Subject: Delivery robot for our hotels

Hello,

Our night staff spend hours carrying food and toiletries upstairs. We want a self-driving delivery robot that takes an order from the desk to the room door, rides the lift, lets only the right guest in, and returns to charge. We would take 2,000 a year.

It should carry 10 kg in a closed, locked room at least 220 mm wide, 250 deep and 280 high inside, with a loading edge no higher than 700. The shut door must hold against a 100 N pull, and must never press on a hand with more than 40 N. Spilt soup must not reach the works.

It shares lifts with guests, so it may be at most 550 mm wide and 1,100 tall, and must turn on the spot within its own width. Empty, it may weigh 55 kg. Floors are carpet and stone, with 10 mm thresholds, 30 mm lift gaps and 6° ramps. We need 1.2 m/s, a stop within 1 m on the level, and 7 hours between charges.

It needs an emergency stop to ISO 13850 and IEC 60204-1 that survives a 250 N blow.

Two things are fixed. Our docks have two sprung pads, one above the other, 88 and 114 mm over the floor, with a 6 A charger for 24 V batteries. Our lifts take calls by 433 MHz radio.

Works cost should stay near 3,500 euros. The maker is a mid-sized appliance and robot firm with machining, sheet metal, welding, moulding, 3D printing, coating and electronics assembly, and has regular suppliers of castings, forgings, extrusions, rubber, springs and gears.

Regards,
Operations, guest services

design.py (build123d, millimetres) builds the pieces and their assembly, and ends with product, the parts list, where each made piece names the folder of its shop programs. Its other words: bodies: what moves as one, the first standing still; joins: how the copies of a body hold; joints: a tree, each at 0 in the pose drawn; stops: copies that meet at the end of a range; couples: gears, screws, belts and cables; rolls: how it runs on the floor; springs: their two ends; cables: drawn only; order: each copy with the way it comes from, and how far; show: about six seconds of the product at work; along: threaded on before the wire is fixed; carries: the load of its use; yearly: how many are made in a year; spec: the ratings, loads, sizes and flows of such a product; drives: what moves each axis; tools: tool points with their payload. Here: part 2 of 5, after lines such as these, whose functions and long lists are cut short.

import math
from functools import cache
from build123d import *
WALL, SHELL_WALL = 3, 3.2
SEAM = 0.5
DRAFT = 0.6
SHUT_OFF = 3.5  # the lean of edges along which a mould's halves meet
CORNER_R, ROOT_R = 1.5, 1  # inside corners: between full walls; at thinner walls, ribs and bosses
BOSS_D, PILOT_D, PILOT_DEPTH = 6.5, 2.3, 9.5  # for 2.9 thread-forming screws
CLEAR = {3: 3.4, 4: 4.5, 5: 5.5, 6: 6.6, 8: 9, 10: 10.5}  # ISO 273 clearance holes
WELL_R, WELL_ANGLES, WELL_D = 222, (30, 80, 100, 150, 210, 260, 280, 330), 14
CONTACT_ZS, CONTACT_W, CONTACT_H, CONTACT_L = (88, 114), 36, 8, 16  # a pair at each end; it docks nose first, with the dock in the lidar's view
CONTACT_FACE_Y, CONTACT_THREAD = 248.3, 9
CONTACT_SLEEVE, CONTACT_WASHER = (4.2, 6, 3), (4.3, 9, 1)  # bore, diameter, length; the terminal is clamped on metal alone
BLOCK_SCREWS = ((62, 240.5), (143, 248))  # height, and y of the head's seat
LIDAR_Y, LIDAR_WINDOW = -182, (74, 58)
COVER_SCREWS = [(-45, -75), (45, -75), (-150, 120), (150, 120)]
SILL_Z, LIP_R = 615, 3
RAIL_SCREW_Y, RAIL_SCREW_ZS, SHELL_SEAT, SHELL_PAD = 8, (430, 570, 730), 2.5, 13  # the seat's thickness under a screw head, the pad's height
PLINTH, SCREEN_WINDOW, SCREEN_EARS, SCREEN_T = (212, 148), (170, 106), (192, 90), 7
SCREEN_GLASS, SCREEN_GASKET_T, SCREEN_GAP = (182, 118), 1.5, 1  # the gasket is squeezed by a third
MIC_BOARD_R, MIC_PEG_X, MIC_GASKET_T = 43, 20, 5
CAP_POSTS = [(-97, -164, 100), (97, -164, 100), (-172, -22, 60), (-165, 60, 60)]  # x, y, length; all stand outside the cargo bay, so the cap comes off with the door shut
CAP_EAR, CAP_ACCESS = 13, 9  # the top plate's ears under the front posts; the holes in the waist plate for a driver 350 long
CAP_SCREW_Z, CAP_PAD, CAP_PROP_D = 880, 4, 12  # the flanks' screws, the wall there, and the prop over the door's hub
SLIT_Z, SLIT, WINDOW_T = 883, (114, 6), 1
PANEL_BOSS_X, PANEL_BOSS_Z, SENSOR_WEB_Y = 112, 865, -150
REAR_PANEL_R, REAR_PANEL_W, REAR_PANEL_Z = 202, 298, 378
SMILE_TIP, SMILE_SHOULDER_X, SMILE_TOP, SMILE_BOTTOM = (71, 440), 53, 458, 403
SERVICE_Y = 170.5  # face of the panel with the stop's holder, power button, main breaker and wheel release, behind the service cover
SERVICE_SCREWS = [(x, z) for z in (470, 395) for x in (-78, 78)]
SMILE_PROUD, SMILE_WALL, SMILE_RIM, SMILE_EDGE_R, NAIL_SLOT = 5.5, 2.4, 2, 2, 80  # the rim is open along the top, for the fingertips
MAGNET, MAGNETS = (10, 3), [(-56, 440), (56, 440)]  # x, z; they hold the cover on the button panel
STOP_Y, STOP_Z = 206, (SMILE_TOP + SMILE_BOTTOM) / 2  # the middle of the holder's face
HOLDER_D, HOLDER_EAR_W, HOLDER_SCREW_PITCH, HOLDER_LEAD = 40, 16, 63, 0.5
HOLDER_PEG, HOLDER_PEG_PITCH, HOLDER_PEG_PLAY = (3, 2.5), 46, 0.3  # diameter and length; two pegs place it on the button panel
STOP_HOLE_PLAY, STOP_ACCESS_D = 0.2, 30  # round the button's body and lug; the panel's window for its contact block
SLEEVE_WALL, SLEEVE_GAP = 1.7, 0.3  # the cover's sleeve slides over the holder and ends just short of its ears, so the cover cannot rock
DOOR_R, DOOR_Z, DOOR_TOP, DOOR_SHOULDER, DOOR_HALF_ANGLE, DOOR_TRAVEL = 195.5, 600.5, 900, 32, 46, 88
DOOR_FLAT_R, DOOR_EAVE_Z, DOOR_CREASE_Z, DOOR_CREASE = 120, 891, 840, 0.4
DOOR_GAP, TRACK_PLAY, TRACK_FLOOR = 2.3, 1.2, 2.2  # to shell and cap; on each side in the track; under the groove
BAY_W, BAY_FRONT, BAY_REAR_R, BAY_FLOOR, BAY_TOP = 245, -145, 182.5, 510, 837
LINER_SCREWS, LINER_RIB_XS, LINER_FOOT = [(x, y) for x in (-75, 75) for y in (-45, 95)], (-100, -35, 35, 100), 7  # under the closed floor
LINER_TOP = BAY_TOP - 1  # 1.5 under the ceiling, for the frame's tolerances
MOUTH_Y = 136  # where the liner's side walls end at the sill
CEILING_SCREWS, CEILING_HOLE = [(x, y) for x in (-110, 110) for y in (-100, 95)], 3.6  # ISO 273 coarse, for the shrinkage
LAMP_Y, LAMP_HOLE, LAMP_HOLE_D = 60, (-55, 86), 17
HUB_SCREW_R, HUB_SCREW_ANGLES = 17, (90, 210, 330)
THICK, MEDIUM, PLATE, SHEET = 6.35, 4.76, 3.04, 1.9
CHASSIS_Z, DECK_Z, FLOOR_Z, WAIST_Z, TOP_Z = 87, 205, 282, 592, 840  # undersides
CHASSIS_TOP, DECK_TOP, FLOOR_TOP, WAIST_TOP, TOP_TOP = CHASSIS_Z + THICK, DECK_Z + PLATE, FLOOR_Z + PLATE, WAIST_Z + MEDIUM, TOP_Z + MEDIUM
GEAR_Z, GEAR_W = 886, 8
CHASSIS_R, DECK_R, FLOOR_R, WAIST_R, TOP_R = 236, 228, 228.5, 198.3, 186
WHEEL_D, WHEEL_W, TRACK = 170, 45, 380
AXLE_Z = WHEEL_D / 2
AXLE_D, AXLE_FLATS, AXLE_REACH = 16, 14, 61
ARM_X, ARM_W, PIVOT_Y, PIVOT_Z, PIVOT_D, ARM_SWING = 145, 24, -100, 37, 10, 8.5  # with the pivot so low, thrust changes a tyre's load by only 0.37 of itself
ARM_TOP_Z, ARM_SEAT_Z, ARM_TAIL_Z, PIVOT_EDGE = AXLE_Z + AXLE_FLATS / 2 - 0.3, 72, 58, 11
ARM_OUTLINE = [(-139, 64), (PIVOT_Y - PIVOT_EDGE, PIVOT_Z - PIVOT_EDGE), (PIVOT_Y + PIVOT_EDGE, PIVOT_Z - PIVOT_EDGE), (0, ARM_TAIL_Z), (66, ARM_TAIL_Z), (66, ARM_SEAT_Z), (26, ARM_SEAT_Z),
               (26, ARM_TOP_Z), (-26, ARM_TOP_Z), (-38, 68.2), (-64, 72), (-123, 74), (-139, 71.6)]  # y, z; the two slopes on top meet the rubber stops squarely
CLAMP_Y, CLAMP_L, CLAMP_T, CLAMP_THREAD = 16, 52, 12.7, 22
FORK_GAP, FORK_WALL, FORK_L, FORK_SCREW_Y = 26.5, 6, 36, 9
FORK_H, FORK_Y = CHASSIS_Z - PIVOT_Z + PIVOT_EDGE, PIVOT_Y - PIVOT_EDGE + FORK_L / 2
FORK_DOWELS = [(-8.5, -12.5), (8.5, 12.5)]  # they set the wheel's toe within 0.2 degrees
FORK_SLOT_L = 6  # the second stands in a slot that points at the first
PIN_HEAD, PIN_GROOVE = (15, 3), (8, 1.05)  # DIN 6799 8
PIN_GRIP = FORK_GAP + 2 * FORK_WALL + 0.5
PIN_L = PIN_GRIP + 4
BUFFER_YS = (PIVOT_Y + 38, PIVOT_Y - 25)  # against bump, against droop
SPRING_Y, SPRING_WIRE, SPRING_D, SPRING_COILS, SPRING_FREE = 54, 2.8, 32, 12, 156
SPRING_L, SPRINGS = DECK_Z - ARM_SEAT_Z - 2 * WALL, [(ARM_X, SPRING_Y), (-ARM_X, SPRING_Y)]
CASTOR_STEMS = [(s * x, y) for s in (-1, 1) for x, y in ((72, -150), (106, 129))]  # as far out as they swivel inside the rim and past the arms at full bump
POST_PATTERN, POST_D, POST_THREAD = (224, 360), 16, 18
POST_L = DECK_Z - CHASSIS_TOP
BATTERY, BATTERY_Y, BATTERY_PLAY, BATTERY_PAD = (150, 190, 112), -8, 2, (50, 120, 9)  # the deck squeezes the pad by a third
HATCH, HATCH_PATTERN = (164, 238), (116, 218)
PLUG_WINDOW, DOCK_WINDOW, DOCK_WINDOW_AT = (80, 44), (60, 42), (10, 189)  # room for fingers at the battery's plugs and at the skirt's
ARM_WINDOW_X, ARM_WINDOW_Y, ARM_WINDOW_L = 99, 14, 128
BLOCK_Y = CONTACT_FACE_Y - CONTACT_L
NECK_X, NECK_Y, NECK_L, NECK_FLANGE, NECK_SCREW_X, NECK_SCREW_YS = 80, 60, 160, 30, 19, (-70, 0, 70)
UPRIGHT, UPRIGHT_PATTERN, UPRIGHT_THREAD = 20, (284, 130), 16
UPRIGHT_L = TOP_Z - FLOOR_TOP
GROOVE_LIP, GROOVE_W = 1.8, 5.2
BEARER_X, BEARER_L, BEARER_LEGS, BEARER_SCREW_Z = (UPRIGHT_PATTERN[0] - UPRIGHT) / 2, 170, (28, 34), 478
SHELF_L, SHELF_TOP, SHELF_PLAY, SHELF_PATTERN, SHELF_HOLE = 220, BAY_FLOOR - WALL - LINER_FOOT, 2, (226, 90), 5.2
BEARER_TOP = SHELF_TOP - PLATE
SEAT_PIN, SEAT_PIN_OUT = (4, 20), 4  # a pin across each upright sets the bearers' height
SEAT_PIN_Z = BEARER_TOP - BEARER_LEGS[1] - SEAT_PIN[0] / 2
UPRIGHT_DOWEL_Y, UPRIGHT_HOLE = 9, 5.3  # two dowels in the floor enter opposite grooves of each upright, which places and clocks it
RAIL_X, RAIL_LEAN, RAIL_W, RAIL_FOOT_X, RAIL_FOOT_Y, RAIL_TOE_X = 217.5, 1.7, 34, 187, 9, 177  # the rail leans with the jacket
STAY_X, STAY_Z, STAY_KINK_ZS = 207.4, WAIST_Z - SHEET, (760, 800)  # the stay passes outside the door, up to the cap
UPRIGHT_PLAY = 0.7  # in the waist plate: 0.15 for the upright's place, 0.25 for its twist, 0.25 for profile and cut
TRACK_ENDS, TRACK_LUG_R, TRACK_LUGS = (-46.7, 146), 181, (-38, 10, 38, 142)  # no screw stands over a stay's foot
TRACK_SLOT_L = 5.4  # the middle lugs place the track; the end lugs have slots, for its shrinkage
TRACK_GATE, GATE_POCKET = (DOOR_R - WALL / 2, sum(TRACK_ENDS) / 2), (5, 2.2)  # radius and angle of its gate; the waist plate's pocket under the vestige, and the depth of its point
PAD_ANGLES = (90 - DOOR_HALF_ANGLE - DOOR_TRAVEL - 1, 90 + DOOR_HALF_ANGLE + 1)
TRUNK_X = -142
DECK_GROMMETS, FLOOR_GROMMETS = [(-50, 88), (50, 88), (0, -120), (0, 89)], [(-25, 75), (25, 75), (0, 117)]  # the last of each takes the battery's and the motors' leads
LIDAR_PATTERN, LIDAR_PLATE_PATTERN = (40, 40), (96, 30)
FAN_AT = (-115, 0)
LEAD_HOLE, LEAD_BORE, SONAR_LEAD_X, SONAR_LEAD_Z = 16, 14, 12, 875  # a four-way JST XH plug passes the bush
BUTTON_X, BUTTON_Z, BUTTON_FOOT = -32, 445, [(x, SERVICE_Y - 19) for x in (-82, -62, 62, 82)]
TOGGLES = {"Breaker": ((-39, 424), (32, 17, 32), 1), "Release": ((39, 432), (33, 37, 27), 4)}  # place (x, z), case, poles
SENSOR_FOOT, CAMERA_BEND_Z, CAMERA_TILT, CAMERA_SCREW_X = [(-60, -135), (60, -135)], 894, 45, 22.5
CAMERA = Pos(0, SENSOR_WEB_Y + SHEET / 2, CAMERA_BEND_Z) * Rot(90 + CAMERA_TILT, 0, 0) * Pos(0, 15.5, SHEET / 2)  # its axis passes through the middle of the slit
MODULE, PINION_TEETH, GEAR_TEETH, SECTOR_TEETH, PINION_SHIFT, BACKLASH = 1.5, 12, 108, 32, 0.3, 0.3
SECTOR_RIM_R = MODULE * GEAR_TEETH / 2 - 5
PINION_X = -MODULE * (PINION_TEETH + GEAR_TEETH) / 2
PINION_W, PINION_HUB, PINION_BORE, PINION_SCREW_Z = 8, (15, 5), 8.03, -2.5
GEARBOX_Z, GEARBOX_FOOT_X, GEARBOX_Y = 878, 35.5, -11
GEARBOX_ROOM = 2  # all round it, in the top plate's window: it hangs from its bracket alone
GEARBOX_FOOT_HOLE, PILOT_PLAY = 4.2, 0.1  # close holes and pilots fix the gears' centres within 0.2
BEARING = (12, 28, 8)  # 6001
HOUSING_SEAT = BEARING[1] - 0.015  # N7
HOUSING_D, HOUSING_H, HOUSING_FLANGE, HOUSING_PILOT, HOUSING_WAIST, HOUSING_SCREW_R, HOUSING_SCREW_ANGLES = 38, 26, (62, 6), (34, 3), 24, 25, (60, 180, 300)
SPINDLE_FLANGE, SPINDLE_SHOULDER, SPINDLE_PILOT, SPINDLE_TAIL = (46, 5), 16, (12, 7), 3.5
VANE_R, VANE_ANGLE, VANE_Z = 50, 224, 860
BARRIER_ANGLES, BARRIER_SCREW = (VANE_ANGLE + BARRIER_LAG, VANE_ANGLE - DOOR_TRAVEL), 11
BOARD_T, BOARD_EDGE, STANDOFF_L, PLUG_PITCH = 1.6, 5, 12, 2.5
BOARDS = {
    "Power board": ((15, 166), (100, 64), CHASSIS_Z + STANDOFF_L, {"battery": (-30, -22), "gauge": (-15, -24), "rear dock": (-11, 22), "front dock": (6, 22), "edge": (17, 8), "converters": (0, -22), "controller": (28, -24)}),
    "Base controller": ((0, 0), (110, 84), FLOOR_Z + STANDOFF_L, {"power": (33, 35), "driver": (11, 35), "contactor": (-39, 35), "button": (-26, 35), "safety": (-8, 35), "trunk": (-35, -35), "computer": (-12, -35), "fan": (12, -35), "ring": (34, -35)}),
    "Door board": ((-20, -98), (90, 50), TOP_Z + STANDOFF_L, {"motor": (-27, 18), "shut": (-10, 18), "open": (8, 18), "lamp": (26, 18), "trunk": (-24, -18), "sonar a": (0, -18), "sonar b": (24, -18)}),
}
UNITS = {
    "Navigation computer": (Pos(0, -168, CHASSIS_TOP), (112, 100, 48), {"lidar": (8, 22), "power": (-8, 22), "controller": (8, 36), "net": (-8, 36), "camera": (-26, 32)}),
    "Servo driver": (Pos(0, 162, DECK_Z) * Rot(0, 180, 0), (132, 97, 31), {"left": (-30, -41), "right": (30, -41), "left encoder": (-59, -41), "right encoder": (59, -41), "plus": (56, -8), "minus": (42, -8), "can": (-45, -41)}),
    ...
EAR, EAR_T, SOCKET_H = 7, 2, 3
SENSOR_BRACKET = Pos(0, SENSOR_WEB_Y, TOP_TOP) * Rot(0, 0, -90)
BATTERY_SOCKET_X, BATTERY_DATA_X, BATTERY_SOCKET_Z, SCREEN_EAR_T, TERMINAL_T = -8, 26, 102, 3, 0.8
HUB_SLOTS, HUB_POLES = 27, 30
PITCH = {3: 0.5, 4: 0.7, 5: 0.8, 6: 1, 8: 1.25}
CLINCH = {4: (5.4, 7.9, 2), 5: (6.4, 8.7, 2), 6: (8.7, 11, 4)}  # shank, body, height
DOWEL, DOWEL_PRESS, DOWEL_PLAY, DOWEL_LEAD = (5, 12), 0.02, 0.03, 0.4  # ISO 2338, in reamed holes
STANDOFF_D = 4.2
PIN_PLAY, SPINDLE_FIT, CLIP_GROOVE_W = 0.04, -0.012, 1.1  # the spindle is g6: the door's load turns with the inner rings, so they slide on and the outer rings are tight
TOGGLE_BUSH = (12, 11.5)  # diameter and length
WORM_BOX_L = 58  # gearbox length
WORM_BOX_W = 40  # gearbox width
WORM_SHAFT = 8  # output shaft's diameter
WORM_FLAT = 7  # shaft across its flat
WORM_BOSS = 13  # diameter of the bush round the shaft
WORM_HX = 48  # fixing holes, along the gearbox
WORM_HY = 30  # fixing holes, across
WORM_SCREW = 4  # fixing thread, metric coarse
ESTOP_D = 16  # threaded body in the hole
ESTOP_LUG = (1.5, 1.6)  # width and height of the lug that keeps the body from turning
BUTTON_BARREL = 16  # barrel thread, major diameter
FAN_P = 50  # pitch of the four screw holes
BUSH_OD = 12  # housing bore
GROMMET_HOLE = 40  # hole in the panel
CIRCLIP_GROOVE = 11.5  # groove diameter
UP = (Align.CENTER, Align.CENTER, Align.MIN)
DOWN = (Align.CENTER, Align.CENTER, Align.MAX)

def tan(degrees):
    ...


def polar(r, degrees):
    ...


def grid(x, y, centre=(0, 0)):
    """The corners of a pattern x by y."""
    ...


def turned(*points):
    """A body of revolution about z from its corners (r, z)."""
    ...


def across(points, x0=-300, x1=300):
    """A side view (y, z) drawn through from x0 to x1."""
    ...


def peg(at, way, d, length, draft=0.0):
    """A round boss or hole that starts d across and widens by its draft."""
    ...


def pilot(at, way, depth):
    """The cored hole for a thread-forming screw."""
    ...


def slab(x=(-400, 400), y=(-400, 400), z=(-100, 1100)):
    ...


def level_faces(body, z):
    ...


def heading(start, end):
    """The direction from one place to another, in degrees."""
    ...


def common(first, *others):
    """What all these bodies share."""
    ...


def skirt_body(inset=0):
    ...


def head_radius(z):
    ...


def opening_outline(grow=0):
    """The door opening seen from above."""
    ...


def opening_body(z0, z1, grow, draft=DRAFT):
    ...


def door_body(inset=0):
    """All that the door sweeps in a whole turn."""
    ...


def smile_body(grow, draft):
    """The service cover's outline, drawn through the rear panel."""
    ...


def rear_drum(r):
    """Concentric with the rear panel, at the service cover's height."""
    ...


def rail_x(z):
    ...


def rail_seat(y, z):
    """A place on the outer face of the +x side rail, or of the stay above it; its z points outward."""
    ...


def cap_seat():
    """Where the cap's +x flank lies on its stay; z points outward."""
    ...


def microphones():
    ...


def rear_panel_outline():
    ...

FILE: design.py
def make_rear_panel():
    with BuildPart() as room:
        add(turned((0, 370), (REAR_PANEL_R - WALL, 370), (REAR_PANEL_R - WALL, SILL_Z - 5), (DOOR_R + 2, SILL_Z - 3), (DOOR_R + 2, 630), (0, 630)))
        add([peg((x, SERVICE_Y, z), (0, 1, 0), BOSS_D, 30, DRAFT) for x, z in SERVICE_SCREWS], mode=Mode.SUBTRACT)
    with BuildPart() as panel:
        add(peg((0, 0, 372), (0, 0, 1), 2 * REAR_PANEL_R, 250))
        add(rear_panel_outline(), mode=Mode.INTERSECT)
        add(room.part, mode=Mode.SUBTRACT)
        add(smile_body(SEAM, 1), mode=Mode.SUBTRACT)
        add([pilot((x, SERVICE_Y, z), (0, 1, 0), 12) for x, z in SERVICE_SCREWS], mode=Mode.SUBTRACT)
    return panel.part


def service_cover_hollow():
    back = rear_drum(REAR_PANEL_R + SMILE_PROUD - SMILE_WALL)
    with BuildPart() as hollow:
        add(common(smile_body(-0.2 - SMILE_RIM, -1), back))
        fillet(hollow.faces().sort_by(Axis.Y)[-1].edges(), ROOT_R)
        add(common(nail_slot(), back))
    return hollow.part


def nail_slot():
    with BuildPart() as slot:
        with BuildSketch(Plane.XZ.offset(-SERVICE_Y - 10)):
            with Locations((0, SMILE_TOP)):
                Rectangle(NAIL_SLOT, 10)
        extrude(amount=-30, taper=SHUT_OFF)
    return slot.part


def holder_body(grow, y0, y1):
    """The drafted barrel of the stop's holder."""
    return peg((0, y1, STOP_Z), (0, -1, 0), HOLDER_D + 2 * (grow + (STOP_Y - y1) * tan(DRAFT)), y1 - y0, DRAFT)


def make_service_cover():
    face, sleeve_y, post_d = REAR_PANEL_R + SMILE_PROUD, SERVICE_Y + WALL + SLEEVE_GAP, MAGNET[0] + 3
    posts = [(x, SERVICE_Y, z) for x, z in MAGNETS]
    sleeve = peg((0, sleeve_y, STOP_Z), (0, 1, 0), HOLDER_D + 2 * (SEAM + SLEEVE_WALL + (STOP_Y - sleeve_y) * tan(DRAFT)), 40, DRAFT)
    with BuildPart() as cover:
        add(rear_drum(face))
        add(smile_body(-0.2, -1), mode=Mode.INTERSECT)
        fillet(cover.faces().sort_by(Axis.Y)[-1].edges(), SMILE_EDGE_R)
        add(rear_drum(REAR_PANEL_R - WALL), mode=Mode.SUBTRACT)
        add(service_cover_hollow(), mode=Mode.SUBTRACT)
        for boss in [peg(at, (0, 1, 0), post_d, 40, DRAFT) - peg(at, (0, 1, 0), post_d - 2 * SLEEVE_WALL, 40, -DRAFT) for at in posts] + [sleeve]:  # cored posts with the magnets' seats, and the sleeve
            add(common(boss, rear_drum(face - 1)))
            fillet(cover.edges(Select.NEW), SMILE_WALL / 4)
        add([peg(at, (0, 1, 0), MAGNET[0] + 0.2, MAGNET[1], -1) for at in posts], mode=Mode.SUBTRACT)
        add(holder_body(SEAM, SERVICE_Y, face + 1), mode=Mode.SUBTRACT)
        chamfer(cover.faces().filter_by(Plane.XZ).sort_by(SortBy.AREA)[-1].inner_wires().edges(), HOLDER_LEAD)
        fillet(cover.faces().filter_by(GeomType.CYLINDER).sort_by(SortBy.AREA)[-1].inner_wires().edges(), SMILE_WALL / 4)
    return cover.part


def holder_spots(pitch):
    """Two places on the button panel's face, under and over the stop."""
    return [(0, SERVICE_Y, STOP_Z + s * pitch / 2) for s in (-1, 1)]


def make_stop_holder():
    """A cup whose rim bears on the button panel, so a blow on the mushroom does not load its screws."""
    with BuildPart() as holder:
        add(holder_body(0, SERVICE_Y, STOP_Y))
        fillet(holder.faces().sort_by(Axis.Y)[-1].edges(), ROOT_R)
        with BuildSketch(Plane.XZ.offset(-SERVICE_Y)):
            with Locations((0, STOP_Z)):
                SlotCenterToCenter(HOLDER_SCREW_PITCH, HOLDER_EAR_W, rotation=90)
        extrude(amount=-WALL, taper=2)
        fillet(holder.edges(Select.NEW).group_by(Axis.Y)[-1], ROOT_R)
        add(holder_body(-WALL, SERVICE_Y, STOP_Y - WALL), mode=Mode.SUBTRACT)
        fillet(holder.faces().filter_by(Plane.XZ).sort_by(Axis.Y)[-2].edges(), CORNER_R)
        with BuildSketch(Plane.XZ.offset(-STOP_Y)):  # IEC 60947-5-1 16 mm hole with its keyway
            with Locations((0, STOP_Z)):
                Circle((ESTOP_D + STOP_HOLE_PLAY) / 2)
                Rectangle(ESTOP_LUG[0] + STOP_HOLE_PLAY, ESTOP_D / 2 + ESTOP_LUG[1] + STOP_HOLE_PLAY, align=(Align.CENTER, Align.MIN))
        extrude(amount=WALL, mode=Mode.SUBTRACT)
        chamfer(holder.faces().sort_by(Axis.Y)[-1].inner_wires().edges(), HOLDER_LEAD)
        add([peg(at, (0, -1, 0), *HOLDER_PEG, -DRAFT) for at in holder_spots(HOLDER_PEG_PITCH)])
        chamfer(holder.edges().group_by(Axis.Y)[0], HOLDER_LEAD)
        add([peg(at, (0, 1, 0), CLEAR[4], WALL) for at in holder_spots(HOLDER_SCREW_PITCH)], mode=Mode.SUBTRACT)
    return holder.part


def door_sector():
    """The door's share of a turn, with its hub."""
    with BuildPart() as sector:
        with BuildSketch(Plane.XY.offset(DOOR_Z)):
            Polygon((0, 0), polar(400, 90 - DOOR_HALF_ANGLE), polar(400, 90 + DOOR_HALF_ANGLE), align=None)
            Circle(28)
        extrude(amount=DOOR_TOP - DOOR_Z + 1)
    return sector.part


def make_door():
    hub, bore = GEAR_Z + WALL, (SPINDLE_PILOT[0] + PILOT_PLAY) / 2
    feet = [(*polar(HUB_SCREW_R, a), hub) for a in HUB_SCREW_ANGLES]
    with BuildPart() as rib:  # under the roof
        with BuildSketch(Plane.XY.offset(DOOR_TOP - 2)):
            with Locations((71, 0)):
                Rectangle(92, 2.2)
        extrude(amount=-10, taper=2)
    with BuildPart() as door:
        add(door_body())
        add(slab(z=(0, DOOR_CREASE_Z)), mode=Mode.INTERSECT)
        add(door_body(DOOR_CREASE))
        add(door_body(WALL), mode=Mode.SUBTRACT)
        add(door_sector(), mode=Mode.INTERSECT)
        add([rib.part.rotate(Axis.Z, a) for a in (52, 77, 103, 128)])
        add([peg(at, (0, 0, 1), 12.5, DOOR_TOP - at[2] - 1, 1) for at in feet])
        add(turned((bore, hub), (bore + 1.7, hub), (bore + 1.9, DOOR_TOP - 1), (bore - 0.08, DOOR_TOP - 1), (bore, hub + 4.5)))  # centres it on the spindle
        add(door_wells(), mode=Mode.SUBTRACT)
    return door.part


def door_wells():
    return [peg((*polar(HUB_SCREW_R, a), GEAR_Z + z), (0, 0, 1), d, 24, draft) for a in HUB_SCREW_ANGLES for z, d, draft in ((WALL, CLEAR[4], 0), (2 * WALL, 8.5, 1))]


def bay_body(grow, z0, z1):
    """The cargo bay, which widens upward by its draft."""
    def plan(z):
        by = grow + (z - BAY_FLOOR) * tan(DRAFT)
        with BuildSketch(Plane.XY.offset(z)) as outline:
            with Locations((0, BAY_FRONT - by)):
                RectangleRounded(BAY_W + 2 * by, 400, 16 + by, align=(Align.CENTER, Align.MIN))
            with BuildSketch(mode=Mode.INTERSECT):
                Circle(BAY_REAR_R + by)
                with Locations((0, -100)):
                    Rectangle(300, 200)
            fillet(outline.vertices().group_by(Axis.Y)[-1], 3 + by)
        return outline.sketch

    with BuildPart() as body:
        loft([plan(z0), plan(z1)], ruled=True)
        fillet(body.faces().sort_by(Axis.Z)[0].edges(), 2.5 + grow)
    return body.part


def liner_mouth():
    sill = SILL_Z - 3
    return across([(MOUTH_Y, sill), (250, sill), (250, TOP_Z), (MOUTH_Y - (TOP_Z - sill) * tan(SHUT_OFF), TOP_Z)])


def make_liner():
    """A tub without holes, which keeps what is spilt; it stands on ribs and is screwed from below."""
    under = BAY_FLOOR - WALL
    with BuildPart() as liner:
        add(bay_body(WALL, under, LINER_TOP))
        add(bay_body(0, BAY_FLOOR, BAY_TOP + 1), mode=Mode.SUBTRACT)
        add(liner_mouth(), mode=Mode.SUBTRACT)
        with BuildSketch(Plane.XY.offset(under)):
            with Locations(*[(x, 0) for x in LINER_RIB_XS]):
                Rectangle(1.8, -2 * BAY_FRONT - 20)
        extrude(amount=-LINER_FOOT, taper=1)
        add([peg((x, y, SHELF_TOP), (0, 0, 1), BOSS_D, LINER_FOOT + 1, 1) for x, y in LINER_SCREWS])
        add(peg((0, 0, SHELF_TOP), (0, 0, 1), 5.5, LINER_FOOT + 1, 1))  # the sprue's stub
        add([pilot((x, y, SHELF_TOP), (0, 0, 1), LINER_FOOT + 0.5) for x, y in LINER_SCREWS], mode=Mode.SUBTRACT)
    return liner.part


def make_ceiling(drilled=True):
    """The bay's lid, with the header that hides the door drive."""
    under = BAY_TOP + SEAM
    with BuildPart() as header:
        add(opening_body(under + 1, DOOR_TOP, 8.8, -DRAFT))
        add(door_body(WALL + 2.5), mode=Mode.INTERSECT)
    with BuildPart() as ceiling:
        add(slab(z=(under, TOP_Z)))
        add(header.part)
        fillet(level_faces(ceiling, TOP_Z)[0].inner_wires().edges(), ROOT_R)
        with BuildSketch(Plane.XY.offset(under)):
            with Locations((0, BAY_FRONT - 7)):
                RectangleRounded(BAY_W + 14, 400, 22, align=(Align.CENTER, Align.MIN))
        extrude(amount=70, taper=DRAFT, mode=Mode.INTERSECT)
        add(opening_body(under - 1, DOOR_TOP + 20, 6), mode=Mode.SUBTRACT)
        add([peg((x, y, under - 1), (0, 0, 1), CEILING_HOLE, 5) for x, y in CEILING_SCREWS], mode=Mode.SUBTRACT)
        if drilled:
            add(peg((*LAMP_HOLE, under - 1), (0, 0, 1), LAMP_HOLE_D, 5), mode=Mode.SUBTRACT)
    return ceiling.part


def make_camera_window():
    with BuildPart() as window:
        with BuildSketch():
            RectangleRounded(SLIT[0] - 8, 16, 2)
        extrude(amount=WINDOW_T)
    return window.part


def make_screen_gasket():
    with BuildPart() as gasket:
        with BuildSketch():
            RectangleRounded(*SCREEN_GLASS, 3)
            RectangleRounded(SCREEN_WINDOW[0] - 2, SCREEN_WINDOW[1] - 2, 1, mode=Mode.SUBTRACT)
        extrude(amount=SCREEN_GASKET_T)
    return gasket.part


def make_microphone_gasket():
    """Seals each microphone to its hole in the cap."""
    with BuildPart() as gasket:
        with BuildSketch():
            Circle(MIC_BOARD_R + 2)
            holes(7, microphones())
            holes(5, [(-MIC_PEG_X, -1), (MIC_PEG_X, -1)])
        extrude(amount=MIC_GASKET_T)
    return gasket.part


def make_contact_block():
    (low, _), (high, _) = BLOCK_SCREWS
    with BuildPart() as block:
        with BuildSketch(Plane.XZ.offset(WALL - BLOCK_Y)):
            with Locations((0, (low + high) / 2)):
                RectangleRounded(48, high - low + 16, 5)
        extrude(amount=-WALL, taper=2)
        with BuildSketch(Plane.XZ.offset(-BLOCK_Y)):
            with Locations(*[(0, z) for z in CONTACT_ZS]):
                RectangleRounded(CONTACT_W + 4.4, CONTACT_H + 4.4, 5)
        extrude(amount=-4, taper=2)
        with BuildSketch(Plane.XZ.offset(-BLOCK_Y)):
            with Locations(*[(0, z) for z in CONTACT_ZS]):
                RectangleRounded(CONTACT_W + 0.3, CONTACT_H + 0.3, 3)
        extrude(amount=-4, taper=-2, mode=Mode.SUBTRACT)
        add([peg((0, BLOCK_Y, z), (0, 1, 0), BOSS_D + 0.5, 16, -1) for z in (low, high)])
        add(skirt_body(WALL), mode=Mode.INTERSECT)
        add([pilot((0, seat, z), (0, -1, 0), seat - BLOCK_Y + 1.5) for z, seat in BLOCK_SCREWS] + [peg((0, BLOCK_Y, z), (0, -1, 0), CONTACT_SLEEVE[1] + 0.2, WALL) for z in CONTACT_ZS], mode=Mode.SUBTRACT)
    return block.part


def make_contact():
    with BuildPart() as contact:
        with BuildSketch():
            RectangleRounded(CONTACT_W, CONTACT_H, 3)
        extrude(amount=CONTACT_L)
        add(tapped((0, 0, 0), (0, 0, 1), 4, CONTACT_THREAD), mode=Mode.SUBTRACT)
    return contact.part


# ---------------------------------------------------------------- plates and brackets


def tapped(at, way, d, depth):
    """A blind thread with the tap drill's run-on and point."""
    core, end = (d - PITCH[d]) / 2, depth + 3 * PITCH[d]
    return Plane(at, z_dir=way) * turned((0, 0), (d / 2, 0), (d / 2, depth), (core, depth), (core, end), (0, end + core * tan(31)))


def holes(d, places):
    """Round holes in the sketch that is being drawn."""
    add([Pos(x, y) * Face(Wire.make_circle(d / 2)) for x, y in places], mode=Mode.SUBTRACT)


def board_holes(name):
    centre, (length, width), _, _ = BOARDS[name]
    return grid(length - 2 * BOARD_EDGE, width - 2 * BOARD_EDGE, centre)


def unit_screws(name):
    place, (length, _, _), _ = UNITS[name]
    return [place * Pos(s * (length / 2 + EAR), 0, EAR_T) for s in (-1, 1)]


def unit_holes(*names):
    return [(p.position.X, p.position.Y) for name in names for p in unit_screws(name)]


def neck_holes(x):
    return [(s * x, NECK_Y + y) for s in (-1, 1) for y in NECK_SCREW_YS]


def barrier_holes():
    return [polar(VANE_R + s * BARRIER_SCREW, a) for a in BARRIER_ANGLES for s in (-1, 1)]


def fork_dowels():
    return [(s * ARM_X + x, FORK_Y + y) for s in (-1, 1) for x, y in FORK_DOWELS]


def upright_dowels():
    return [(x, y + s * UPRIGHT_DOWEL_Y) for x, y in grid(*UPRIGHT_PATTERN) for s in (-1, 1)]


def make_chassis():
    with BuildPart() as plate:
        with BuildSketch() as plan:
            Circle(CHASSIS_R)
            with PolarLocations(TRACK / 2 - WHEEL_W / 2 - 3, 2):
                Rectangle(100, WHEEL_D + 28, align=(Align.MIN, Align.CENTER), mode=Mode.SUBTRACT)
            with Locations(*[(s * (ARM_WINDOW_X + 50), ARM_WINDOW_Y) for s in (-1, 1)]):
                Rectangle(100, ARM_WINDOW_L, mode=Mode.SUBTRACT)
            with Locations(DOCK_WINDOW_AT):
                Rectangle(*DOCK_WINDOW, mode=Mode.SUBTRACT)
            with Locations((0, CHASSIS_R), (0, -CHASSIS_R)):
                Rectangle(56, 56, mode=Mode.SUBTRACT)
            with Locations((0, BATTERY_Y)):
                Rectangle(BATTERY[0] + 2 * BATTERY_PLAY, BATTERY[1] + 2 * BATTERY_PLAY, mode=Mode.SUBTRACT)
                with Locations((0, BATTERY[1] / 2)):
                    Rectangle(*PLUG_WINDOW, align=(Align.CENTER, Align.MIN), mode=Mode.SUBTRACT)
            fillet(plan.vertices(), 3.5)
            holes(CLEAR[10], CASTOR_STEMS)
            holes(CLEAR[6], grid(*POST_PATTERN))
            holes(6, grid(2 * ARM_X, 2 * FORK_SCREW_Y, (0, FORK_Y)) + [(s * ARM_X, y) for s in (-1, 1) for y in BUFFER_YS])
            holes(5, grid(*HATCH_PATTERN, (0, BATTERY_Y)))
            holes(4, [polar(WELL_R, a) for a in WELL_ANGLES] + unit_holes("Navigation computer", "Contactor"))
            holes(DOWEL[0] - DOWEL_PRESS, fork_dowels())
            holes(STANDOFF_D, board_holes("Power board"))
        extrude(amount=THICK)
    return plate.part

def make_deck():
    with BuildPart() as plate:
        with BuildSketch():
            Circle(DECK_R)
            holes(GROMMET_HOLE, DECK_GROMMETS)
            holes(CLEAR[6], grid(*POST_PATTERN))
            holes(CLINCH[6][0], neck_holes(NECK_X + NECK_SCREW_X))
            with Locations((0, LIDAR_Y)):
                RectangleRounded(53, 53, 5, mode=Mode.SUBTRACT)
            holes(CLINCH[5][0], SPRINGS)
            holes(CLINCH[4][0], COVER_SCREWS + grid(*LIDAR_PLATE_PATTERN, (0, LIDAR_Y)) + unit_holes("Servo driver"))
        extrude(amount=PLATE)
    return plate.part


def floor_nuts():
    return grid(FAN_P, FAN_P, FAN_AT) + grid(2 * RAIL_FOOT_X, 2 * RAIL_FOOT_Y) + BUTTON_FOOT + unit_holes("Converter", "Router", "Lift radio", "Safety relay")


def make_body_floor():
    with BuildPart() as plate:
        with BuildSketch():
            Circle(FLOOR_R)
            holes(GROMMET_HOLE, FLOOR_GROMMETS)
            holes(56, [FAN_AT])
            holes(CLEAR[6], neck_holes(NECK_X - NECK_SCREW_X))
            holes(UPRIGHT_HOLE, grid(*UPRIGHT_PATTERN))
            holes(DOWEL[0] - DOWEL_PRESS, upright_dowels())
            holes(CLINCH[4][0], floor_nuts())
            holes(STANDOFF_D, board_holes("Base controller"))
        extrude(amount=PLATE)
    return plate.part


def make_waist_plate():
    with BuildSketch() as window:
        with Locations((0, BAY_FRONT - 6)):
            RectangleRounded(BAY_W + 12, 400, 20, align=(Align.CENTER, Align.MIN))
        with BuildSketch(mode=Mode.INTERSECT):
            Circle(BAY_REAR_R + 5.5)
            with Locations((0, -100)):
                Rectangle(300, 200)
        RectangleRounded(*[span + UPRIGHT + 2 * UPRIGHT_PLAY for span in UPRIGHT_PATTERN], 1.5)
    with BuildPart() as plate:
        with BuildSketch():
            Circle(WAIST_R)
            add(window.sketch, mode=Mode.SUBTRACT)
            holes(4, grid(2 * RAIL_FOOT_X, 2 * RAIL_FOOT_Y))
            holes(3, [polar(TRACK_LUG_R, a) for a in TRACK_LUGS])
            holes(CAP_ACCESS, [post[:2] for post in CAP_POSTS])
        extrude(amount=MEDIUM)
        r, depth = GATE_POCKET[0] / 2, GATE_POCKET[1]
        add(Pos(*polar(*TRACK_GATE), MEDIUM) * turned((0, 0), (r, 0), (r, r * tan(31) - depth), (0, -depth)), mode=Mode.SUBTRACT)
    return plate.part


def make_top_plate():
    with BuildPart() as plate:
        with BuildSketch():
            Circle(TOP_R)
            with Locations((0, SENSOR_WEB_Y - 8)):
                Rectangle(400, 100, align=(Align.CENTER, Align.MAX), mode=Mode.SUBTRACT)
            with Locations(*[(x, y + CAP_EAR) for x, y, _ in CAP_POSTS[:2]]):
                SlotCenterToCenter(2 * CAP_EAR, CAP_EAR, rotation=90)
            add(opening_outline(10.5 + ROOT_R), mode=Mode.SUBTRACT)
            with Locations((PINION_X, GEARBOX_Y)):
                RectangleRounded(WORM_BOX_W + 2 * GEARBOX_ROOM, WORM_BOX_L + 2 * GEARBOX_ROOM, 3, mode=Mode.SUBTRACT)
            with Locations((TRUNK_X, 0)):
                SlotOverall(60, 16, rotation=90, mode=Mode.SUBTRACT)
            holes(HOUSING_PILOT[0] + PILOT_PLAY, [(0, 0)])
            holes(LEAD_HOLE, [LAMP_HOLE])
            holes(CLEAR[5], grid(*UPRIGHT_PATTERN))
            holes(CLEAR[4], [post[:2] for post in CAP_POSTS])
            holes(4, [polar(HOUSING_SCREW_R, a) for a in HOUSING_SCREW_ANGLES] + SENSOR_FOOT + [(PINION_X + s * GEARBOX_FOOT_X, GEARBOX_Y) for s in (-1, 1)])
            holes(3, CEILING_SCREWS + barrier_holes())
            holes(STANDOFF_D, board_holes("Door board"))
        extrude(amount=MEDIUM)
    return plate.part


def make_lidar_plate():
    with BuildPart() as plate:
        with BuildSketch():
            RectangleRounded(110, 68, 8)
            holes(CLEAR[4], grid(*LIDAR_PLATE_PATTERN))
            holes(CLEAR[3], grid(*LIDAR_PATTERN)[::3])
        extrude(amount=SHEET)
    return plate.part


def make_axle_cap():
    with BuildPart() as cap:
        with BuildSketch():
            RectangleRounded(CLAMP_L, ARM_W, 3)
            holes(CLEAR[8], [(-CLAMP_Y, 0), (CLAMP_Y, 0)])
        extrude(amount=CLAMP_T)
    return cap.part


def hat(half, high, foot, t=SHEET):
    return [(-foot, t / 2), (-half, t / 2), (-half, high + t / 2), (half, high + t / 2), (half, t / 2), (foot, t / 2)]


def rail_line():
    low, high = FLOOR_TOP + SHEET / 2, STAY_Z - SHEET / 2
    return [(x - RAIL_X, z - FLOOR_TOP) for x, z in ((RAIL_TOE_X, low), (rail_x(low) - SHEET / 2, low), (rail_x(high) - SHEET / 2, high), (RAIL_TOE_X, high))]


def stay_line():
    low, web = STAY_Z + SHEET / 2, STAY_X - SHEET / 2
    head = [(head_radius(z) - CAP_PAD - SHEET / 2, z) for z in (STAY_KINK_ZS[1], CAP_SCREW_Z + 10)]
    return [(x - STAY_X, z - STAY_Z) for x, z in ((RAIL_TOE_X, low), (web, low), (web, STAY_KINK_ZS[0]), *head)]


# Bent pieces: thickness, and the middle line of the section (x, z); the inside radius is 1.25 thicknesses
BEND_RATIO = 1.25
FOLDS = {
    "neck_bracket": (PLATE, [(NECK_FLANGE, PLATE / 2), (0, PLATE / 2), (0, FLOOR_Z - DECK_TOP - PLATE / 2), (-NECK_FLANGE, FLOOR_Z - DECK_TOP - PLATE / 2)]),
    "side_rail": (SHEET, rail_line()),
    "cap_stay": (SHEET, stay_line()),
    "shelf_bearer": (PLATE, [(-BEARER_LEGS[0], -PLATE / 2), (-PLATE / 2, -PLATE / 2), (-PLATE / 2, -BEARER_LEGS[1])]),
    "gearbox_bracket": (SHEET, hat(WORM_BOX_W / 2 + 4.5, GEARBOX_Z - TOP_TOP, GEARBOX_FOOT_X + 7)),
    "button_panel": (PLATE, [(-28, PLATE / 2), (-PLATE / 2, PLATE / 2), (-PLATE / 2, 480 - FLOOR_TOP)]),
    "sensor_bracket": (SHEET, [(-23, SHEET / 2), (-SHEET / 2, SHEET / 2), (-SHEET / 2, CAMERA_BEND_Z - TOP_TOP), tuple(Vector(-SHEET / 2, CAMERA_BEND_Z - TOP_TOP) + Vector(polar(30, 90 - CAMERA_TILT)))[:2]]),
}


def folded(name, length):
    """The bent section, drawn out along y."""
    t, line = FOLDS[name]
    with BuildPart() as sheet:
        with BuildSketch(Plane.XZ):
            with BuildLine():
                FilletPolyline(*line, radius=t * (BEND_RATIO + 0.5))
            trace(line_width=t)
        extrude(amount=length / 2, both=True)
    return sheet.part


def make_battery_hatch():
    """For the workshop, with the robot on a stand: the battery's plugs are pulled through the notch, and hatch and battery come out downward."""
    with BuildPart() as hatch:
        with BuildSketch():
            RectangleRounded(*HATCH, 14)
            with Locations((0, BATTERY[1] / 2)):
                RectangleRounded(*PLUG_WINDOW, 3, align=(Align.CENTER, Align.MIN), mode=Mode.SUBTRACT)
            holes(CLEAR[5], grid(*HATCH_PATTERN))
        extrude(amount=SHEET)
    return hatch.part


def make_neck_bracket():
    with BuildPart() as bracket:
        add(folded("neck_bracket", NECK_L))
        add([peg((x, y, 0), (0, 0, 1), d, 100) for y in NECK_SCREW_YS for x, d in ((NECK_SCREW_X, CLEAR[6]), (-NECK_SCREW_X, CLINCH[6][0]))], mode=Mode.SUBTRACT)
    return bracket.part


def rail_nuts():
    return [rail_seat(s * RAIL_SCREW_Y, z) for z in RAIL_SCREW_ZS[:-1] for s in (-1, 1)]


def stay_nuts():
    return [rail_seat(s * RAIL_SCREW_Y, RAIL_SCREW_ZS[-1]) for s in (-1, 1)] + [cap_seat()]


def flank_strip(name, origin, nuts):
    """A rail or a stay, with the holes in its flanges and those for its clinch nuts."""
    own = Pos(origin).inverse()
    with BuildPart() as strip:
        add(folded(name, RAIL_W))
        add([own * peg((RAIL_FOOT_X, s * RAIL_FOOT_Y, FLOOR_TOP), (0, 0, 1), CLEAR[4], WAIST_Z - FLOOR_TOP) for s in (-1, 1)], mode=Mode.SUBTRACT)
        add([own * at * peg((0, 0, 1), (0, 0, -1), CLINCH[4][0], SHEET + 2) for at in nuts], mode=Mode.SUBTRACT)
    return strip.part


def make_side_rail():
    return flank_strip("side_rail", (RAIL_X, 0, FLOOR_TOP), rail_nuts())


def make_cap_stay():
    return flank_strip("cap_stay", (STAY_X, 0, STAY_Z), stay_nuts())


def make_cargo_shelf():
    with BuildPart() as shelf:
        with BuildSketch():
            RectangleRounded(2 * (BEARER_X - SHELF_PLAY), SHELF_L, 6)
            holes(CLEAR[3], LINER_SCREWS)
            holes(SHELF_HOLE, grid(*SHELF_PATTERN))
            holes(8, [(0, 0)])  # clears the stub of the liner's sprue
        extrude(amount=PLATE)
    return shelf.part


def bearer_nuts():
    return [(SHELF_PATTERN[0] / 2 - BEARER_X, s * SHELF_PATTERN[1] / 2) for s in (-1, 1)]


def make_shelf_bearer():
    """The origin lies in its outer corner."""
    with BuildPart() as bearer:
        add(folded("shelf_bearer", BEARER_L))
        add([peg((x, y, 0), (0, 0, -1), CLINCH[4][0], PLATE) for x, y in bearer_nuts()], mode=Mode.SUBTRACT)
        add([peg((0, s * UPRIGHT_PATTERN[1] / 2, BEARER_SCREW_Z - BEARER_TOP), (-1, 0, 0), CLEAR[5], PLATE) for s in (-1, 1)], mode=Mode.SUBTRACT)
    return bearer.part


def make_gearbox_bracket():
    with BuildPart() as bracket:
        add(folded("gearbox_bracket", WORM_BOX_L))
        with BuildSketch():
            with Locations((0, -GEARBOX_Y)):
                Circle((WORM_BOSS + PILOT_PLAY) / 2)
            with GridLocations(WORM_HY, WORM_HX, 2, 2):
                Circle(CLEAR[WORM_SCREW] / 2)
            with GridLocations(2 * GEARBOX_FOOT_X, 0, 2, 1):
                Circle(GEARBOX_FOOT_HOLE / 2)
        extrude(amount=40, mode=Mode.SUBTRACT)
    return bracket.part


def make_button_panel():
    places = [(0, STOP_Z, STOP_ACCESS_D), (-BUTTON_X, BUTTON_Z, BUTTON_BARREL + 0.2)] + [(-x, z, TOGGLE_BUSH[0] + 0.2) for (x, z), _, _ in TOGGLES.values()]
    places += [(x, z, 3.2) for x, z in SERVICE_SCREWS]
    places += [(x, z, d) for pitch, d in ((HOLDER_SCREW_PITCH, 4), (HOLDER_PEG_PITCH, HOLDER_PEG[0] + HOLDER_PEG_PLAY)) for x, _, z in holder_spots(pitch)]
    with BuildPart() as panel:
        add(folded("button_panel", 192))
        add([peg((0, y, z - FLOOR_TOP), (-1, 0, 0), d, PLATE) for y, z, d in places], mode=Mode.SUBTRACT)
        add([peg((y - SERVICE_Y, x, 0), (0, 0, 1), CLEAR[4], PLATE) for x, y in BUTTON_FOOT], mode=Mode.SUBTRACT)
    return panel.part


def make_sensor_bracket():
    own = SENSOR_BRACKET.inverse()
    with BuildPart() as bracket:
        add(folded("sensor_bracket", 2 * PANEL_BOSS_X + 14))
        add([slab(y=sorted((s * 40, s * 200)), z=(PANEL_BOSS_Z + 10 - TOP_TOP, 200)) for s in (-1, 1)], mode=Mode.SUBTRACT)
        add([own * peg((s * PANEL_BOSS_X, SENSOR_WEB_Y, PANEL_BOSS_Z), (0, 1, 0), 3.2, SHEET) for s in (-1, 1)], mode=Mode.SUBTRACT)
        add([own * peg((s * SONAR_LEAD_X, SENSOR_WEB_Y, SONAR_LEAD_Z), (0, 1, 0), LEAD_HOLE, SHEET) for s in (-1, 1)], mode=Mode.SUBTRACT)  # the sonars' leads
        add([own * peg((x, y, TOP_TOP), (0, 0, 1), CLEAR[4], SHEET) for x, y in SENSOR_FOOT], mode=Mode.SUBTRACT)
        add([own * CAMERA * peg((s * CAMERA_SCREW_X, 0, 1), (0, 0, -1), CLEAR[3], 4) for s in (-1, 1)], mode=Mode.SUBTRACT)
    return bracket.part


def upright_section():
    """Profile 20 x 20 with four grooves for 5 mm slot nuts."""
    face = UPRIGHT / 2
    groove = [(face + 1, GROOVE_W / 2), (face - GROOVE_LIP, GROOVE_W / 2), (face - GROOVE_LIP, 5.4), (6.6, 5.4), (3.7, 2.5)]
    with BuildSketch() as section:
        RectangleRounded(UPRIGHT, UPRIGHT, 1.5)
        with PolarLocations(0, 4):
            Polygon(*groove, *[(x, -y) for x, y in groove[::-1]], align=None, mode=Mode.SUBTRACT)
        Circle(2.1, mode=Mode.SUBTRACT)
    return section.sketch


def make_upright():
    with BuildPart() as upright:
        extrude(upright_section(), amount=UPRIGHT_L)
        add([peg((0, 0, 0), (0, 0, 1), 5, UPRIGHT_THREAD), peg((0, 0, UPRIGHT_L), (0, 0, -1), 5, UPRIGHT_THREAD)], mode=Mode.SUBTRACT)
        add(peg((-UPRIGHT / 2, 0, SEAT_PIN_Z - FLOOR_TOP), (1, 0, 0), SEAT_PIN[0] - DOWEL_PRESS, UPRIGHT), mode=Mode.SUBTRACT)
    return upright.part


def make_deck_post():
    with BuildPart() as post:
        Cylinder(POST_D / 2, POST_L, align=UP)
        chamfer(post.edges().filter_by(GeomType.CIRCLE), 0.5)
        add([tapped((0, 0, 0), (0, 0, 1), 6, POST_THREAD), tapped((0, 0, POST_L), (0, 0, -1), 6, POST_THREAD)], mode=Mode.SUBTRACT)
    return post.part


# ---------------------------------------------------------------- suspension


def arm_outline():
    """About the pivot; x points to the axle's side, y up."""
    with BuildSketch() as outline:
        Polygon(*[(y - PIVOT_Y, z - PIVOT_Z) for y, z in ARM_OUTLINE], align=None)
        hollow = [outline.vertices().sort_by_distance((y - PIVOT_Y, z - PIVOT_Z))[0] for y, z in (ARM_OUTLINE[k] for k in (3, 6, 9))]
        fillet([v for v in outline.vertices() if v not in hollow], 3)
        fillet([outline.vertices().sort_by_distance(v)[0] for v in hollow], 10)
    return outline.sketch


def make_swing_arm():
    with BuildPart() as arm:
        extrude(arm_outline(), amount=ARM_W / 2, both=True)
        Hole(BUSH_OD / 2)
        chamfer([e for e in arm.edges().filter_by(GeomType.CIRCLE) if e.is_closed], 0.5)
        with BuildSketch():
            with Locations((-PIVOT_Y, AXLE_Z + AXLE_FLATS / 2 - PIVOT_Z)):
                RectangleRounded(AXLE_D + 0.1, 2 * AXLE_FLATS, 3.2)
        extrude(amount=ARM_W / 2, both=True, mode=Mode.SUBTRACT)
        add([tapped((s * CLAMP_Y - PIVOT_Y, ARM_TOP_Z - PIVOT_Z, 0), (0, -1, 0), 8, CLAMP_THREAD) for s in (-1, 1)], mode=Mode.SUBTRACT)
        add(peg((SPRING_Y - PIVOT_Y, ARM_SEAT_Z - PIVOT_Z, 0), (0, -1, 0), 5, ARM_SEAT_Z - ARM_TAIL_Z), mode=Mode.SUBTRACT)
    return arm.part


def fork_section():
    with BuildSketch() as section:
        Rectangle(FORK_GAP + 2 * FORK_WALL, FORK_H, align=(Align.CENTER, Align.MIN))
        with Locations((0, FORK_WALL)):
            Rectangle(FORK_GAP, FORK_H, align=(Align.CENTER, Align.MIN), mode=Mode.SUBTRACT)
        fillet(section.vertices(), 1.5)
    return section.sketch


def make_pivot_fork():
    with BuildPart() as fork:
        extrude(fork_section(), amount=FORK_L / 2, both=True)
        add(peg((-FORK_L, CHASSIS_Z - PIVOT_Z, PIVOT_Y - FORK_Y), (1, 0, 0), PIVOT_D, 2 * FORK_L), mode=Mode.SUBTRACT)
        with BuildSketch(Plane.XZ):
            with Locations(FORK_DOWELS[0]):
                Circle((DOWEL[0] + DOWEL_PLAY) / 2)
            with Locations(FORK_DOWELS[1]):
                SlotOverall(FORK_SLOT_L, DOWEL[0] + DOWEL_PLAY, rotation=heading(*FORK_DOWELS))
        extrude(amount=-FORK_WALL, mode=Mode.SUBTRACT)
        chamfer(fork.faces().sort_by(Axis.Y)[0].inner_wires().edges(), DOWEL_LEAD)
        add([peg((0, 0, s * FORK_SCREW_Y), (0, 1, 0), CLEAR[6], FORK_WALL) for s in (-1, 1)], mode=Mode.SUBTRACT)
    return fork.part


def make_pivot_pin():
    with BuildPart() as pin:
        Cylinder(PIN_HEAD[0] / 2, PIN_HEAD[1], align=DOWN)
        Cylinder((PIVOT_D - PIN_PLAY) / 2, PIN_L, align=UP)
        chamfer(pin.edges().sort_by(Axis.Z)[-1], 0.8)
        with BuildSketch(Plane.XY.offset(PIN_GRIP)):
            Circle(PIVOT_D)
            Circle(PIN_GROOVE[0] / 2, mode=Mode.SUBTRACT)
        extrude(amount=PIN_GROOVE[1], mode=Mode.SUBTRACT)
    return pin.part


def make_spring_seat():
    spigot = SPRING_D / 2 - SPRING_WIRE - ROOT_R  # its root's round centres the coil
    bore = spigot - WALL
    with BuildPart() as seat:
        with BuildSketch(Plane.XZ) as section:
            Polygon((CLEAR[5] / 2, 0), (SPRING_D / 2 + 1, 0), (SPRING_D / 2 + 0.9, WALL), (spigot, WALL), (spigot - 0.2, 13), (spigot - 1, 15), (bore + 0.4, 15), (bore, WALL), (CLEAR[5] / 2, WALL), align=None)
            fillet(section.vertices().sort_by_distance((spigot, WALL))[0], ROOT_R)
            fillet(section.vertices().sort_by_distance((bore, WALL))[0], CORNER_R)
        revolve(axis=Axis.Z)
    return seat.part


def make_spring():
    """The coil's envelope as fitted."""
    return ring(SPRING_D - 2 * SPRING_WIRE, SPRING_D, 0, SPRING_L)


# ---------------------------------------------------------------- door drive


def make_bearing_housing():
    with BuildPart() as housing:
        Cylinder(HOUSING_D / 2, HOUSING_H, align=UP)
        Cylinder(HOUSING_FLANGE[0] / 2, HOUSING_FLANGE[1], align=UP)
        Cylinder(HOUSING_PILOT[0] / 2, HOUSING_PILOT[1], align=DOWN)
        Hole(HOUSING_WAIST / 2)
        add([peg((0, 0, BEARING[2]), (0, 0, -1), HOUSING_SEAT, 20), peg((0, 0, HOUSING_H - BEARING[2]), (0, 0, 1), HOUSING_SEAT, 20)], mode=Mode.SUBTRACT)  # seats for 6001
        ends = housing.edges().filter_by(GeomType.CIRCLE).group_by(Axis.Z)
        chamfer(ends[0] + ends[-1], 0.5)
        with Locations(*[polar(HOUSING_SCREW_R, a) for a in HOUSING_SCREW_ANGLES]):
            Hole(CLEAR[4] / 2)
    return housing.part


def make_spindle():
    """z = 0 at the lower bearing's underside."""
    top = GEAR_Z - TOP_TOP
    with BuildPart() as spindle:
        with Locations((0, 0, top)):
            Cylinder(SPINDLE_PILOT[0] / 2, SPINDLE_PILOT[1], align=UP)
            Cylinder(SPINDLE_FLANGE[0] / 2, SPINDLE_FLANGE[1], align=DOWN)
            Cylinder(SPINDLE_SHOULDER / 2, top - HOUSING_H, align=DOWN)
            Cylinder((BEARING[0] + SPINDLE_FIT) / 2, top + SPINDLE_TAIL, align=DOWN)
        ends = spindle.edges().filter_by(GeomType.CIRCLE).sort_by(Axis.Z)
        chamfer([ends[0], ends[-1]], 0.6)
        add(ring(CIRCLIP_GROOVE, 20, -CLIP_GROOVE_W, 0), mode=Mode.SUBTRACT)  # DIN 471 12 x 1
        with Locations(*[polar(HUB_SCREW_R, a) for a in HUB_SCREW_ANGLES]):
            Hole(2)
    return spindle.part


def teeth(count, first, number, shift):
    """Edges of involute teeth, from the one centred at the angle first, counterclockwise."""
    pitch = MODULE * count / 2
    base, root, tip = pitch * math.cos(math.radians(20)), pitch + (shift - 1.25) * MODULE, pitch + (shift + 1) * MODULE

    def half(r):
        pressure = math.acos(min(base / r, 1))
        return math.degrees(((math.pi + 4 * shift * tan(20)) * MODULE - BACKLASH) / 4 / pitch + tan(20) - math.radians(20) - math.tan(pressure) + pressure)

    edges, radii = [], (max(base, root), pitch + shift * MODULE, tip)
    for a in (first + 360 * k / count for k in range(number)):
        for s in (-1, 1):
            edges.append(Edge.make_three_point_arc(*[polar(r, a + s * half(r)) for r in radii]))
            if base > root:
                edges.append(Edge.make_line(polar(root, a + s * half(root)), polar(base, a + s * half(root))))
        edges.append(Edge.make_line(polar(tip, a - half(tip)), polar(tip, a + half(tip))))
        edges.append(Edge.make_line(polar(root, a + half(root)), polar(root, a + 360 / count - half(root))))
    if number < count:
        edges += [Edge.make_line((0, 0), polar(root, first + 360 * k / count - half(root))) for k in (0, number)]
    return edges


def pinion_bore():
    """The flat of the motor's shaft carries the torque."""
    with BuildSketch() as bore:
        Circle(PINION_BORE / 2)
        with Locations((0, WORM_FLAT - WORM_SHAFT + PINION_BORE / 2)):
            Rectangle(PINION_BORE, PINION_BORE, align=(Align.CENTER, Align.MIN), mode=Mode.SUBTRACT)
    return bore.sketch


def make_pinion():
    with BuildPart() as pinion:
        with BuildSketch():
            make_face(teeth(PINION_TEETH, 0, PINION_TEETH, PINION_SHIFT))
        extrude(amount=PINION_W, dir=(0, 0, 1))
        Cylinder(PINION_HUB[0] / 2, PINION_HUB[1], align=DOWN)
        extrude(pinion_bore(), amount=PINION_W, both=True, mode=Mode.SUBTRACT)
        add(peg((0, 0, PINION_SCREW_Z), (0, 1, 0), 3, PINION_HUB[0]), mode=Mode.SUBTRACT)  # set screw on the shaft's flat
    return pinion.part


def make_sector_gear():
    with BuildPart() as gear:
        with BuildSketch():
            make_face(teeth(GEAR_TEETH, 180 - 2.5 * 360 / GEAR_TEETH, SECTOR_TEETH, -PINION_SHIFT))
            Circle(SPINDLE_FLANGE[0] / 2 + 1)
        extrude(amount=GEAR_W, dir=(0, 0, 1))
        add(peg((0, 0, WALL), (0, 0, 1), 2 * SECTOR_RIM_R, GEAR_W, 2), mode=Mode.SUBTRACT)
        with BuildSketch():
            with PolarLocations(VANE_R, 1, VANE_ANGLE):
                Rectangle(2.2, 8)
        extrude(amount=VANE_Z - GEAR_Z, taper=1)
        Hole((SPINDLE_PILOT[0] + PILOT_PLAY) / 2)
        with Locations(*[polar(HUB_SCREW_R, a) for a in HUB_SCREW_ANGLES]):
            Hole(CLEAR[4] / 2)
    return gear.part


def make_door_track():
    """The door's lower edge settles on the groove's floor and slides there, so the groove runs without a step."""
    floor, high = TRACK_FLOOR, 10
    inner, outer = DOOR_R - WALL - TRACK_PLAY, DOOR_R + TRACK_PLAY
    screws = [polar(TRACK_LUG_R, a) for a in TRACK_LUGS]
    with BuildPart() as grooves:
        for start, end in ((PAD_ANGLES[0] - 0.9, PAD_ANGLES[1] + 0.9), (PAD_ANGLES[1] + 1.7, TRACK_ENDS[1] - 0.8)):
            with BuildSketch(Plane.XZ.rotated((0, 0, start))):
                Polygon((inner, floor), (outer, floor), (outer + 0.15, high), (inner - 0.15, high), align=None)
            revolve(axis=Axis.Z, revolution_arc=end - start)
        fillet(grooves.edges().filter_by_position(Axis.Z, 0, high - 1), ROOT_R)
    with BuildPart() as track:
        with BuildSketch(Plane.XZ.rotated((0, 0, TRACK_ENDS[0]))):
            Polygon((inner - 2.6, 0), (outer + 2, 0), (outer + 1.8, high), (inner - 2.4, high), align=None)
        revolve(axis=Axis.Z, revolution_arc=TRACK_ENDS[1] - TRACK_ENDS[0])
        with BuildSketch():
            for a in TRACK_LUGS:
                with PolarLocations(TRACK_LUG_R + 3, 1, a):
                    RectangleRounded(17, 12, 1.5)
            holes(CLEAR[3], screws[1:3])
            for screw in screws[::3]:
                with Locations(screw):
                    SlotOverall(TRACK_SLOT_L, CLEAR[3], rotation=heading(screw, polar(TRACK_LUG_R, sum(TRACK_LUGS[1:3]) / 2)), mode=Mode.SUBTRACT)
        extrude(amount=WALL)
        add(grooves.part, mode=Mode.SUBTRACT)
    return track.part


def bare_board(name):
    _, (length, width), _, _ = BOARDS[name]
    with BuildPart() as board:
        with BuildSketch():
            Rectangle(length, width)
            holes(3.2, grid(length - 2 * BOARD_EDGE, width - 2 * BOARD_EDGE))
        extrude(amount=BOARD_T)
    return board.part


def make_power_board():
    return bare_board("Power board")


def make_base_controller():
    return bare_board("Base controller")


def make_door_board():
    return bare_board("Door board")


# ---------------------------------------------------------------- bought: hub motor; z is its axis and points outward


def ring(bore, d, z0, z1):
    with BuildPart() as body:
        with BuildSketch(Plane.XY.offset(z0)):
            Circle(d / 2)
            Circle(bore / 2, mode=Mode.SUBTRACT)
        extrude(amount=z1 - z0)
    return body.part


def make_hub_axle():
    with BuildPart() as axle:
        add(turned((4.5, -AXLE_REACH), (7.4, -AXLE_REACH), (AXLE_D / 2, 0.6 - AXLE_REACH), (AXLE_D / 2, -33), (8.5, -33), (8.5, -12), (10, -12), (10, 10), (8.5, 10), (8.5, 19.5), (0, 19.5), (0, -4), (4.5, -4)))
        with Locations((0, AXLE_FLATS / 2 + 2, -33), (0, -AXLE_FLATS / 2 - 2, -33)):
            Box(AXLE_D, 4, AXLE_REACH, align=DOWN, mode=Mode.SUBTRACT)
    return axle.part


def make_hub_stator():
    with BuildPart() as stator:
        with BuildSketch():
            Circle(56)
            with PolarLocations(0, HUB_SLOTS, 180 / HUB_SLOTS):
                Polygon((38, -2.2), (53, -3.9), (54, -1), (57, -1), (57, 1), (54, 1), (53, 3.9), (38, 2.2), align=None, mode=Mode.SUBTRACT)
            Circle(10, mode=Mode.SUBTRACT)
        extrude(amount=9, both=True)
        add([ring(30, 64, 2, 9), ring(30, 64, -9, -2)], mode=Mode.SUBTRACT)
    return stator.part


def make_hub_winding():
    with BuildPart() as winding:
        add([ring(78, 104, 9, 13.5), ring(78, 104, -13.5, -9)])
        with PolarLocations(45.5, HUB_SLOTS, 180 / HUB_SLOTS):
            Box(12, 4.4, 18)
    return winding.part


def make_hub_encoder():
    with BuildPart() as encoder:
        add(ring(20, 72, -10.6, -9))
        with Locations(*[(*polar(26, a), -9) for a in (0, 40, 80, 220)]):
            Box(5, 5, 2, align=UP)
    return encoder.part


def make_hub_magnets():
    with BuildPart() as magnets:
        add(ring(113.4, 124, -10, 10))
        with PolarLocations(57, HUB_POLES):
            Box(5, 1.2, 20, mode=Mode.SUBTRACT)
    return magnets.part


def make_hub_rim():
    with BuildPart() as rim:
        add(turned((62, -16), (68, -16), (68, 20), (26, 20), (22, 22.5), (0, 22.5), (0, 20.6), (14, 20.6), (14, 20), (17.5, 20), (17.5, 10), (22, 10), (24, 16), (62, 16)))
    return rim.part


def make_hub_cover():
    with BuildPart() as cover:
        add(turned((68, -16), (24, -16), (22, -12), (17.5, -12), (17.5, -22), (14, -22), (14, -27), (21, -27), (26, -20), (68, -20)))
        with Locations(*[(*polar(64.5, a), -20) for a in range(0, 360, 60)]):
            Cylinder(2.8, 1.6, align=DOWN)  # heads of its screws
    return cover.part


def make_tyre():
    with BuildPart() as tyre:
        add(ring(136, WHEEL_D, -WHEEL_W / 2, WHEEL_W / 2))
        fillet(tyre.edges().filter_by(GeomType.CIRCLE).group_by(SortBy.RADIUS)[-1], 9)
        add([ring(WHEEL_D - 4, WHEEL_D + 2, z - 1, z + 1) for z in (-7, 7)], mode=Mode.SUBTRACT)
    return tyre.part


# ---------------------------------------------------------------- bought: electrics


def make_unit(name, fins=False, aerials=()):
    """A cased unit with two ears and keyed sockets."""
    _, (length, width, height), sockets = UNITS[name]
    with BuildPart() as unit:
        with BuildSketch():
            RectangleRounded(length + 4 * EAR - 2, 16, 3)
            holes(CLEAR[4], [(s * (length / 2 + EAR), 0) for s in (-1, 1)])
        extrude(amount=EAR_T)
        with BuildSketch():
            RectangleRounded(length, width, 2)
        extrude(amount=height)
        if fins:
            with Locations((0, fins * width / 5, height)):
                with GridLocations(7, 0, int(length / 7) - 3, 1):
                    Box(4, width / 2, 6, align=DOWN, mode=Mode.SUBTRACT)
        with Locations(*[(x, y, height) for x, y in sockets.values()]):
            Box(11, 9, SOCKET_H, align=UP)
            with Locations((0, 5)):
                Box(3, 1.4, SOCKET_H, align=UP)
        for x, y in aerials:
            add(peg((x, y, height), (0, 0, 1), 10, 110, -1))
    return unit.part

def make_battery():
    with BuildPart() as pack:
        Box(*BATTERY, align=UP)
        fillet(pack.edges().filter_by(Axis.Z), 6)
        with Locations((BATTERY_SOCKET_X, BATTERY[1] / 2, BATTERY_SOCKET_Z - CHASSIS_Z)):
            Box(28, 8, 12)  # XT90 socket
        with Locations((BATTERY_DATA_X, BATTERY[1] / 2, BATTERY_SOCKET_Z - CHASSIS_Z)):
            Box(10, 8, 6)  # JST XH socket of the management board
    return pack.part


def make_battery_pad():
    with BuildPart() as pad:
        Box(*BATTERY_PAD, align=UP)
    return pad.part


def make_lidar_base():
    with BuildPart() as base:
        with BuildSketch():
            RectangleRounded(50, 50, 5)
        extrude(amount=35)
        chamfer(base.faces().sort_by(Axis.Z)[-1].edges(), 1.5)
        add([peg((x, y, 0), (0, 0, 1), 3, 6) for x, y in grid(*LIDAR_PATTERN)[::3]], mode=Mode.SUBTRACT)
    return base.part


def make_lidar_head():
    with BuildPart() as head:
        with Locations((0, 0, 35)):
            Cone(23, 20, 35, align=UP)
        fillet(head.edges().sort_by(Axis.Z)[-1], 3)
    return head.part
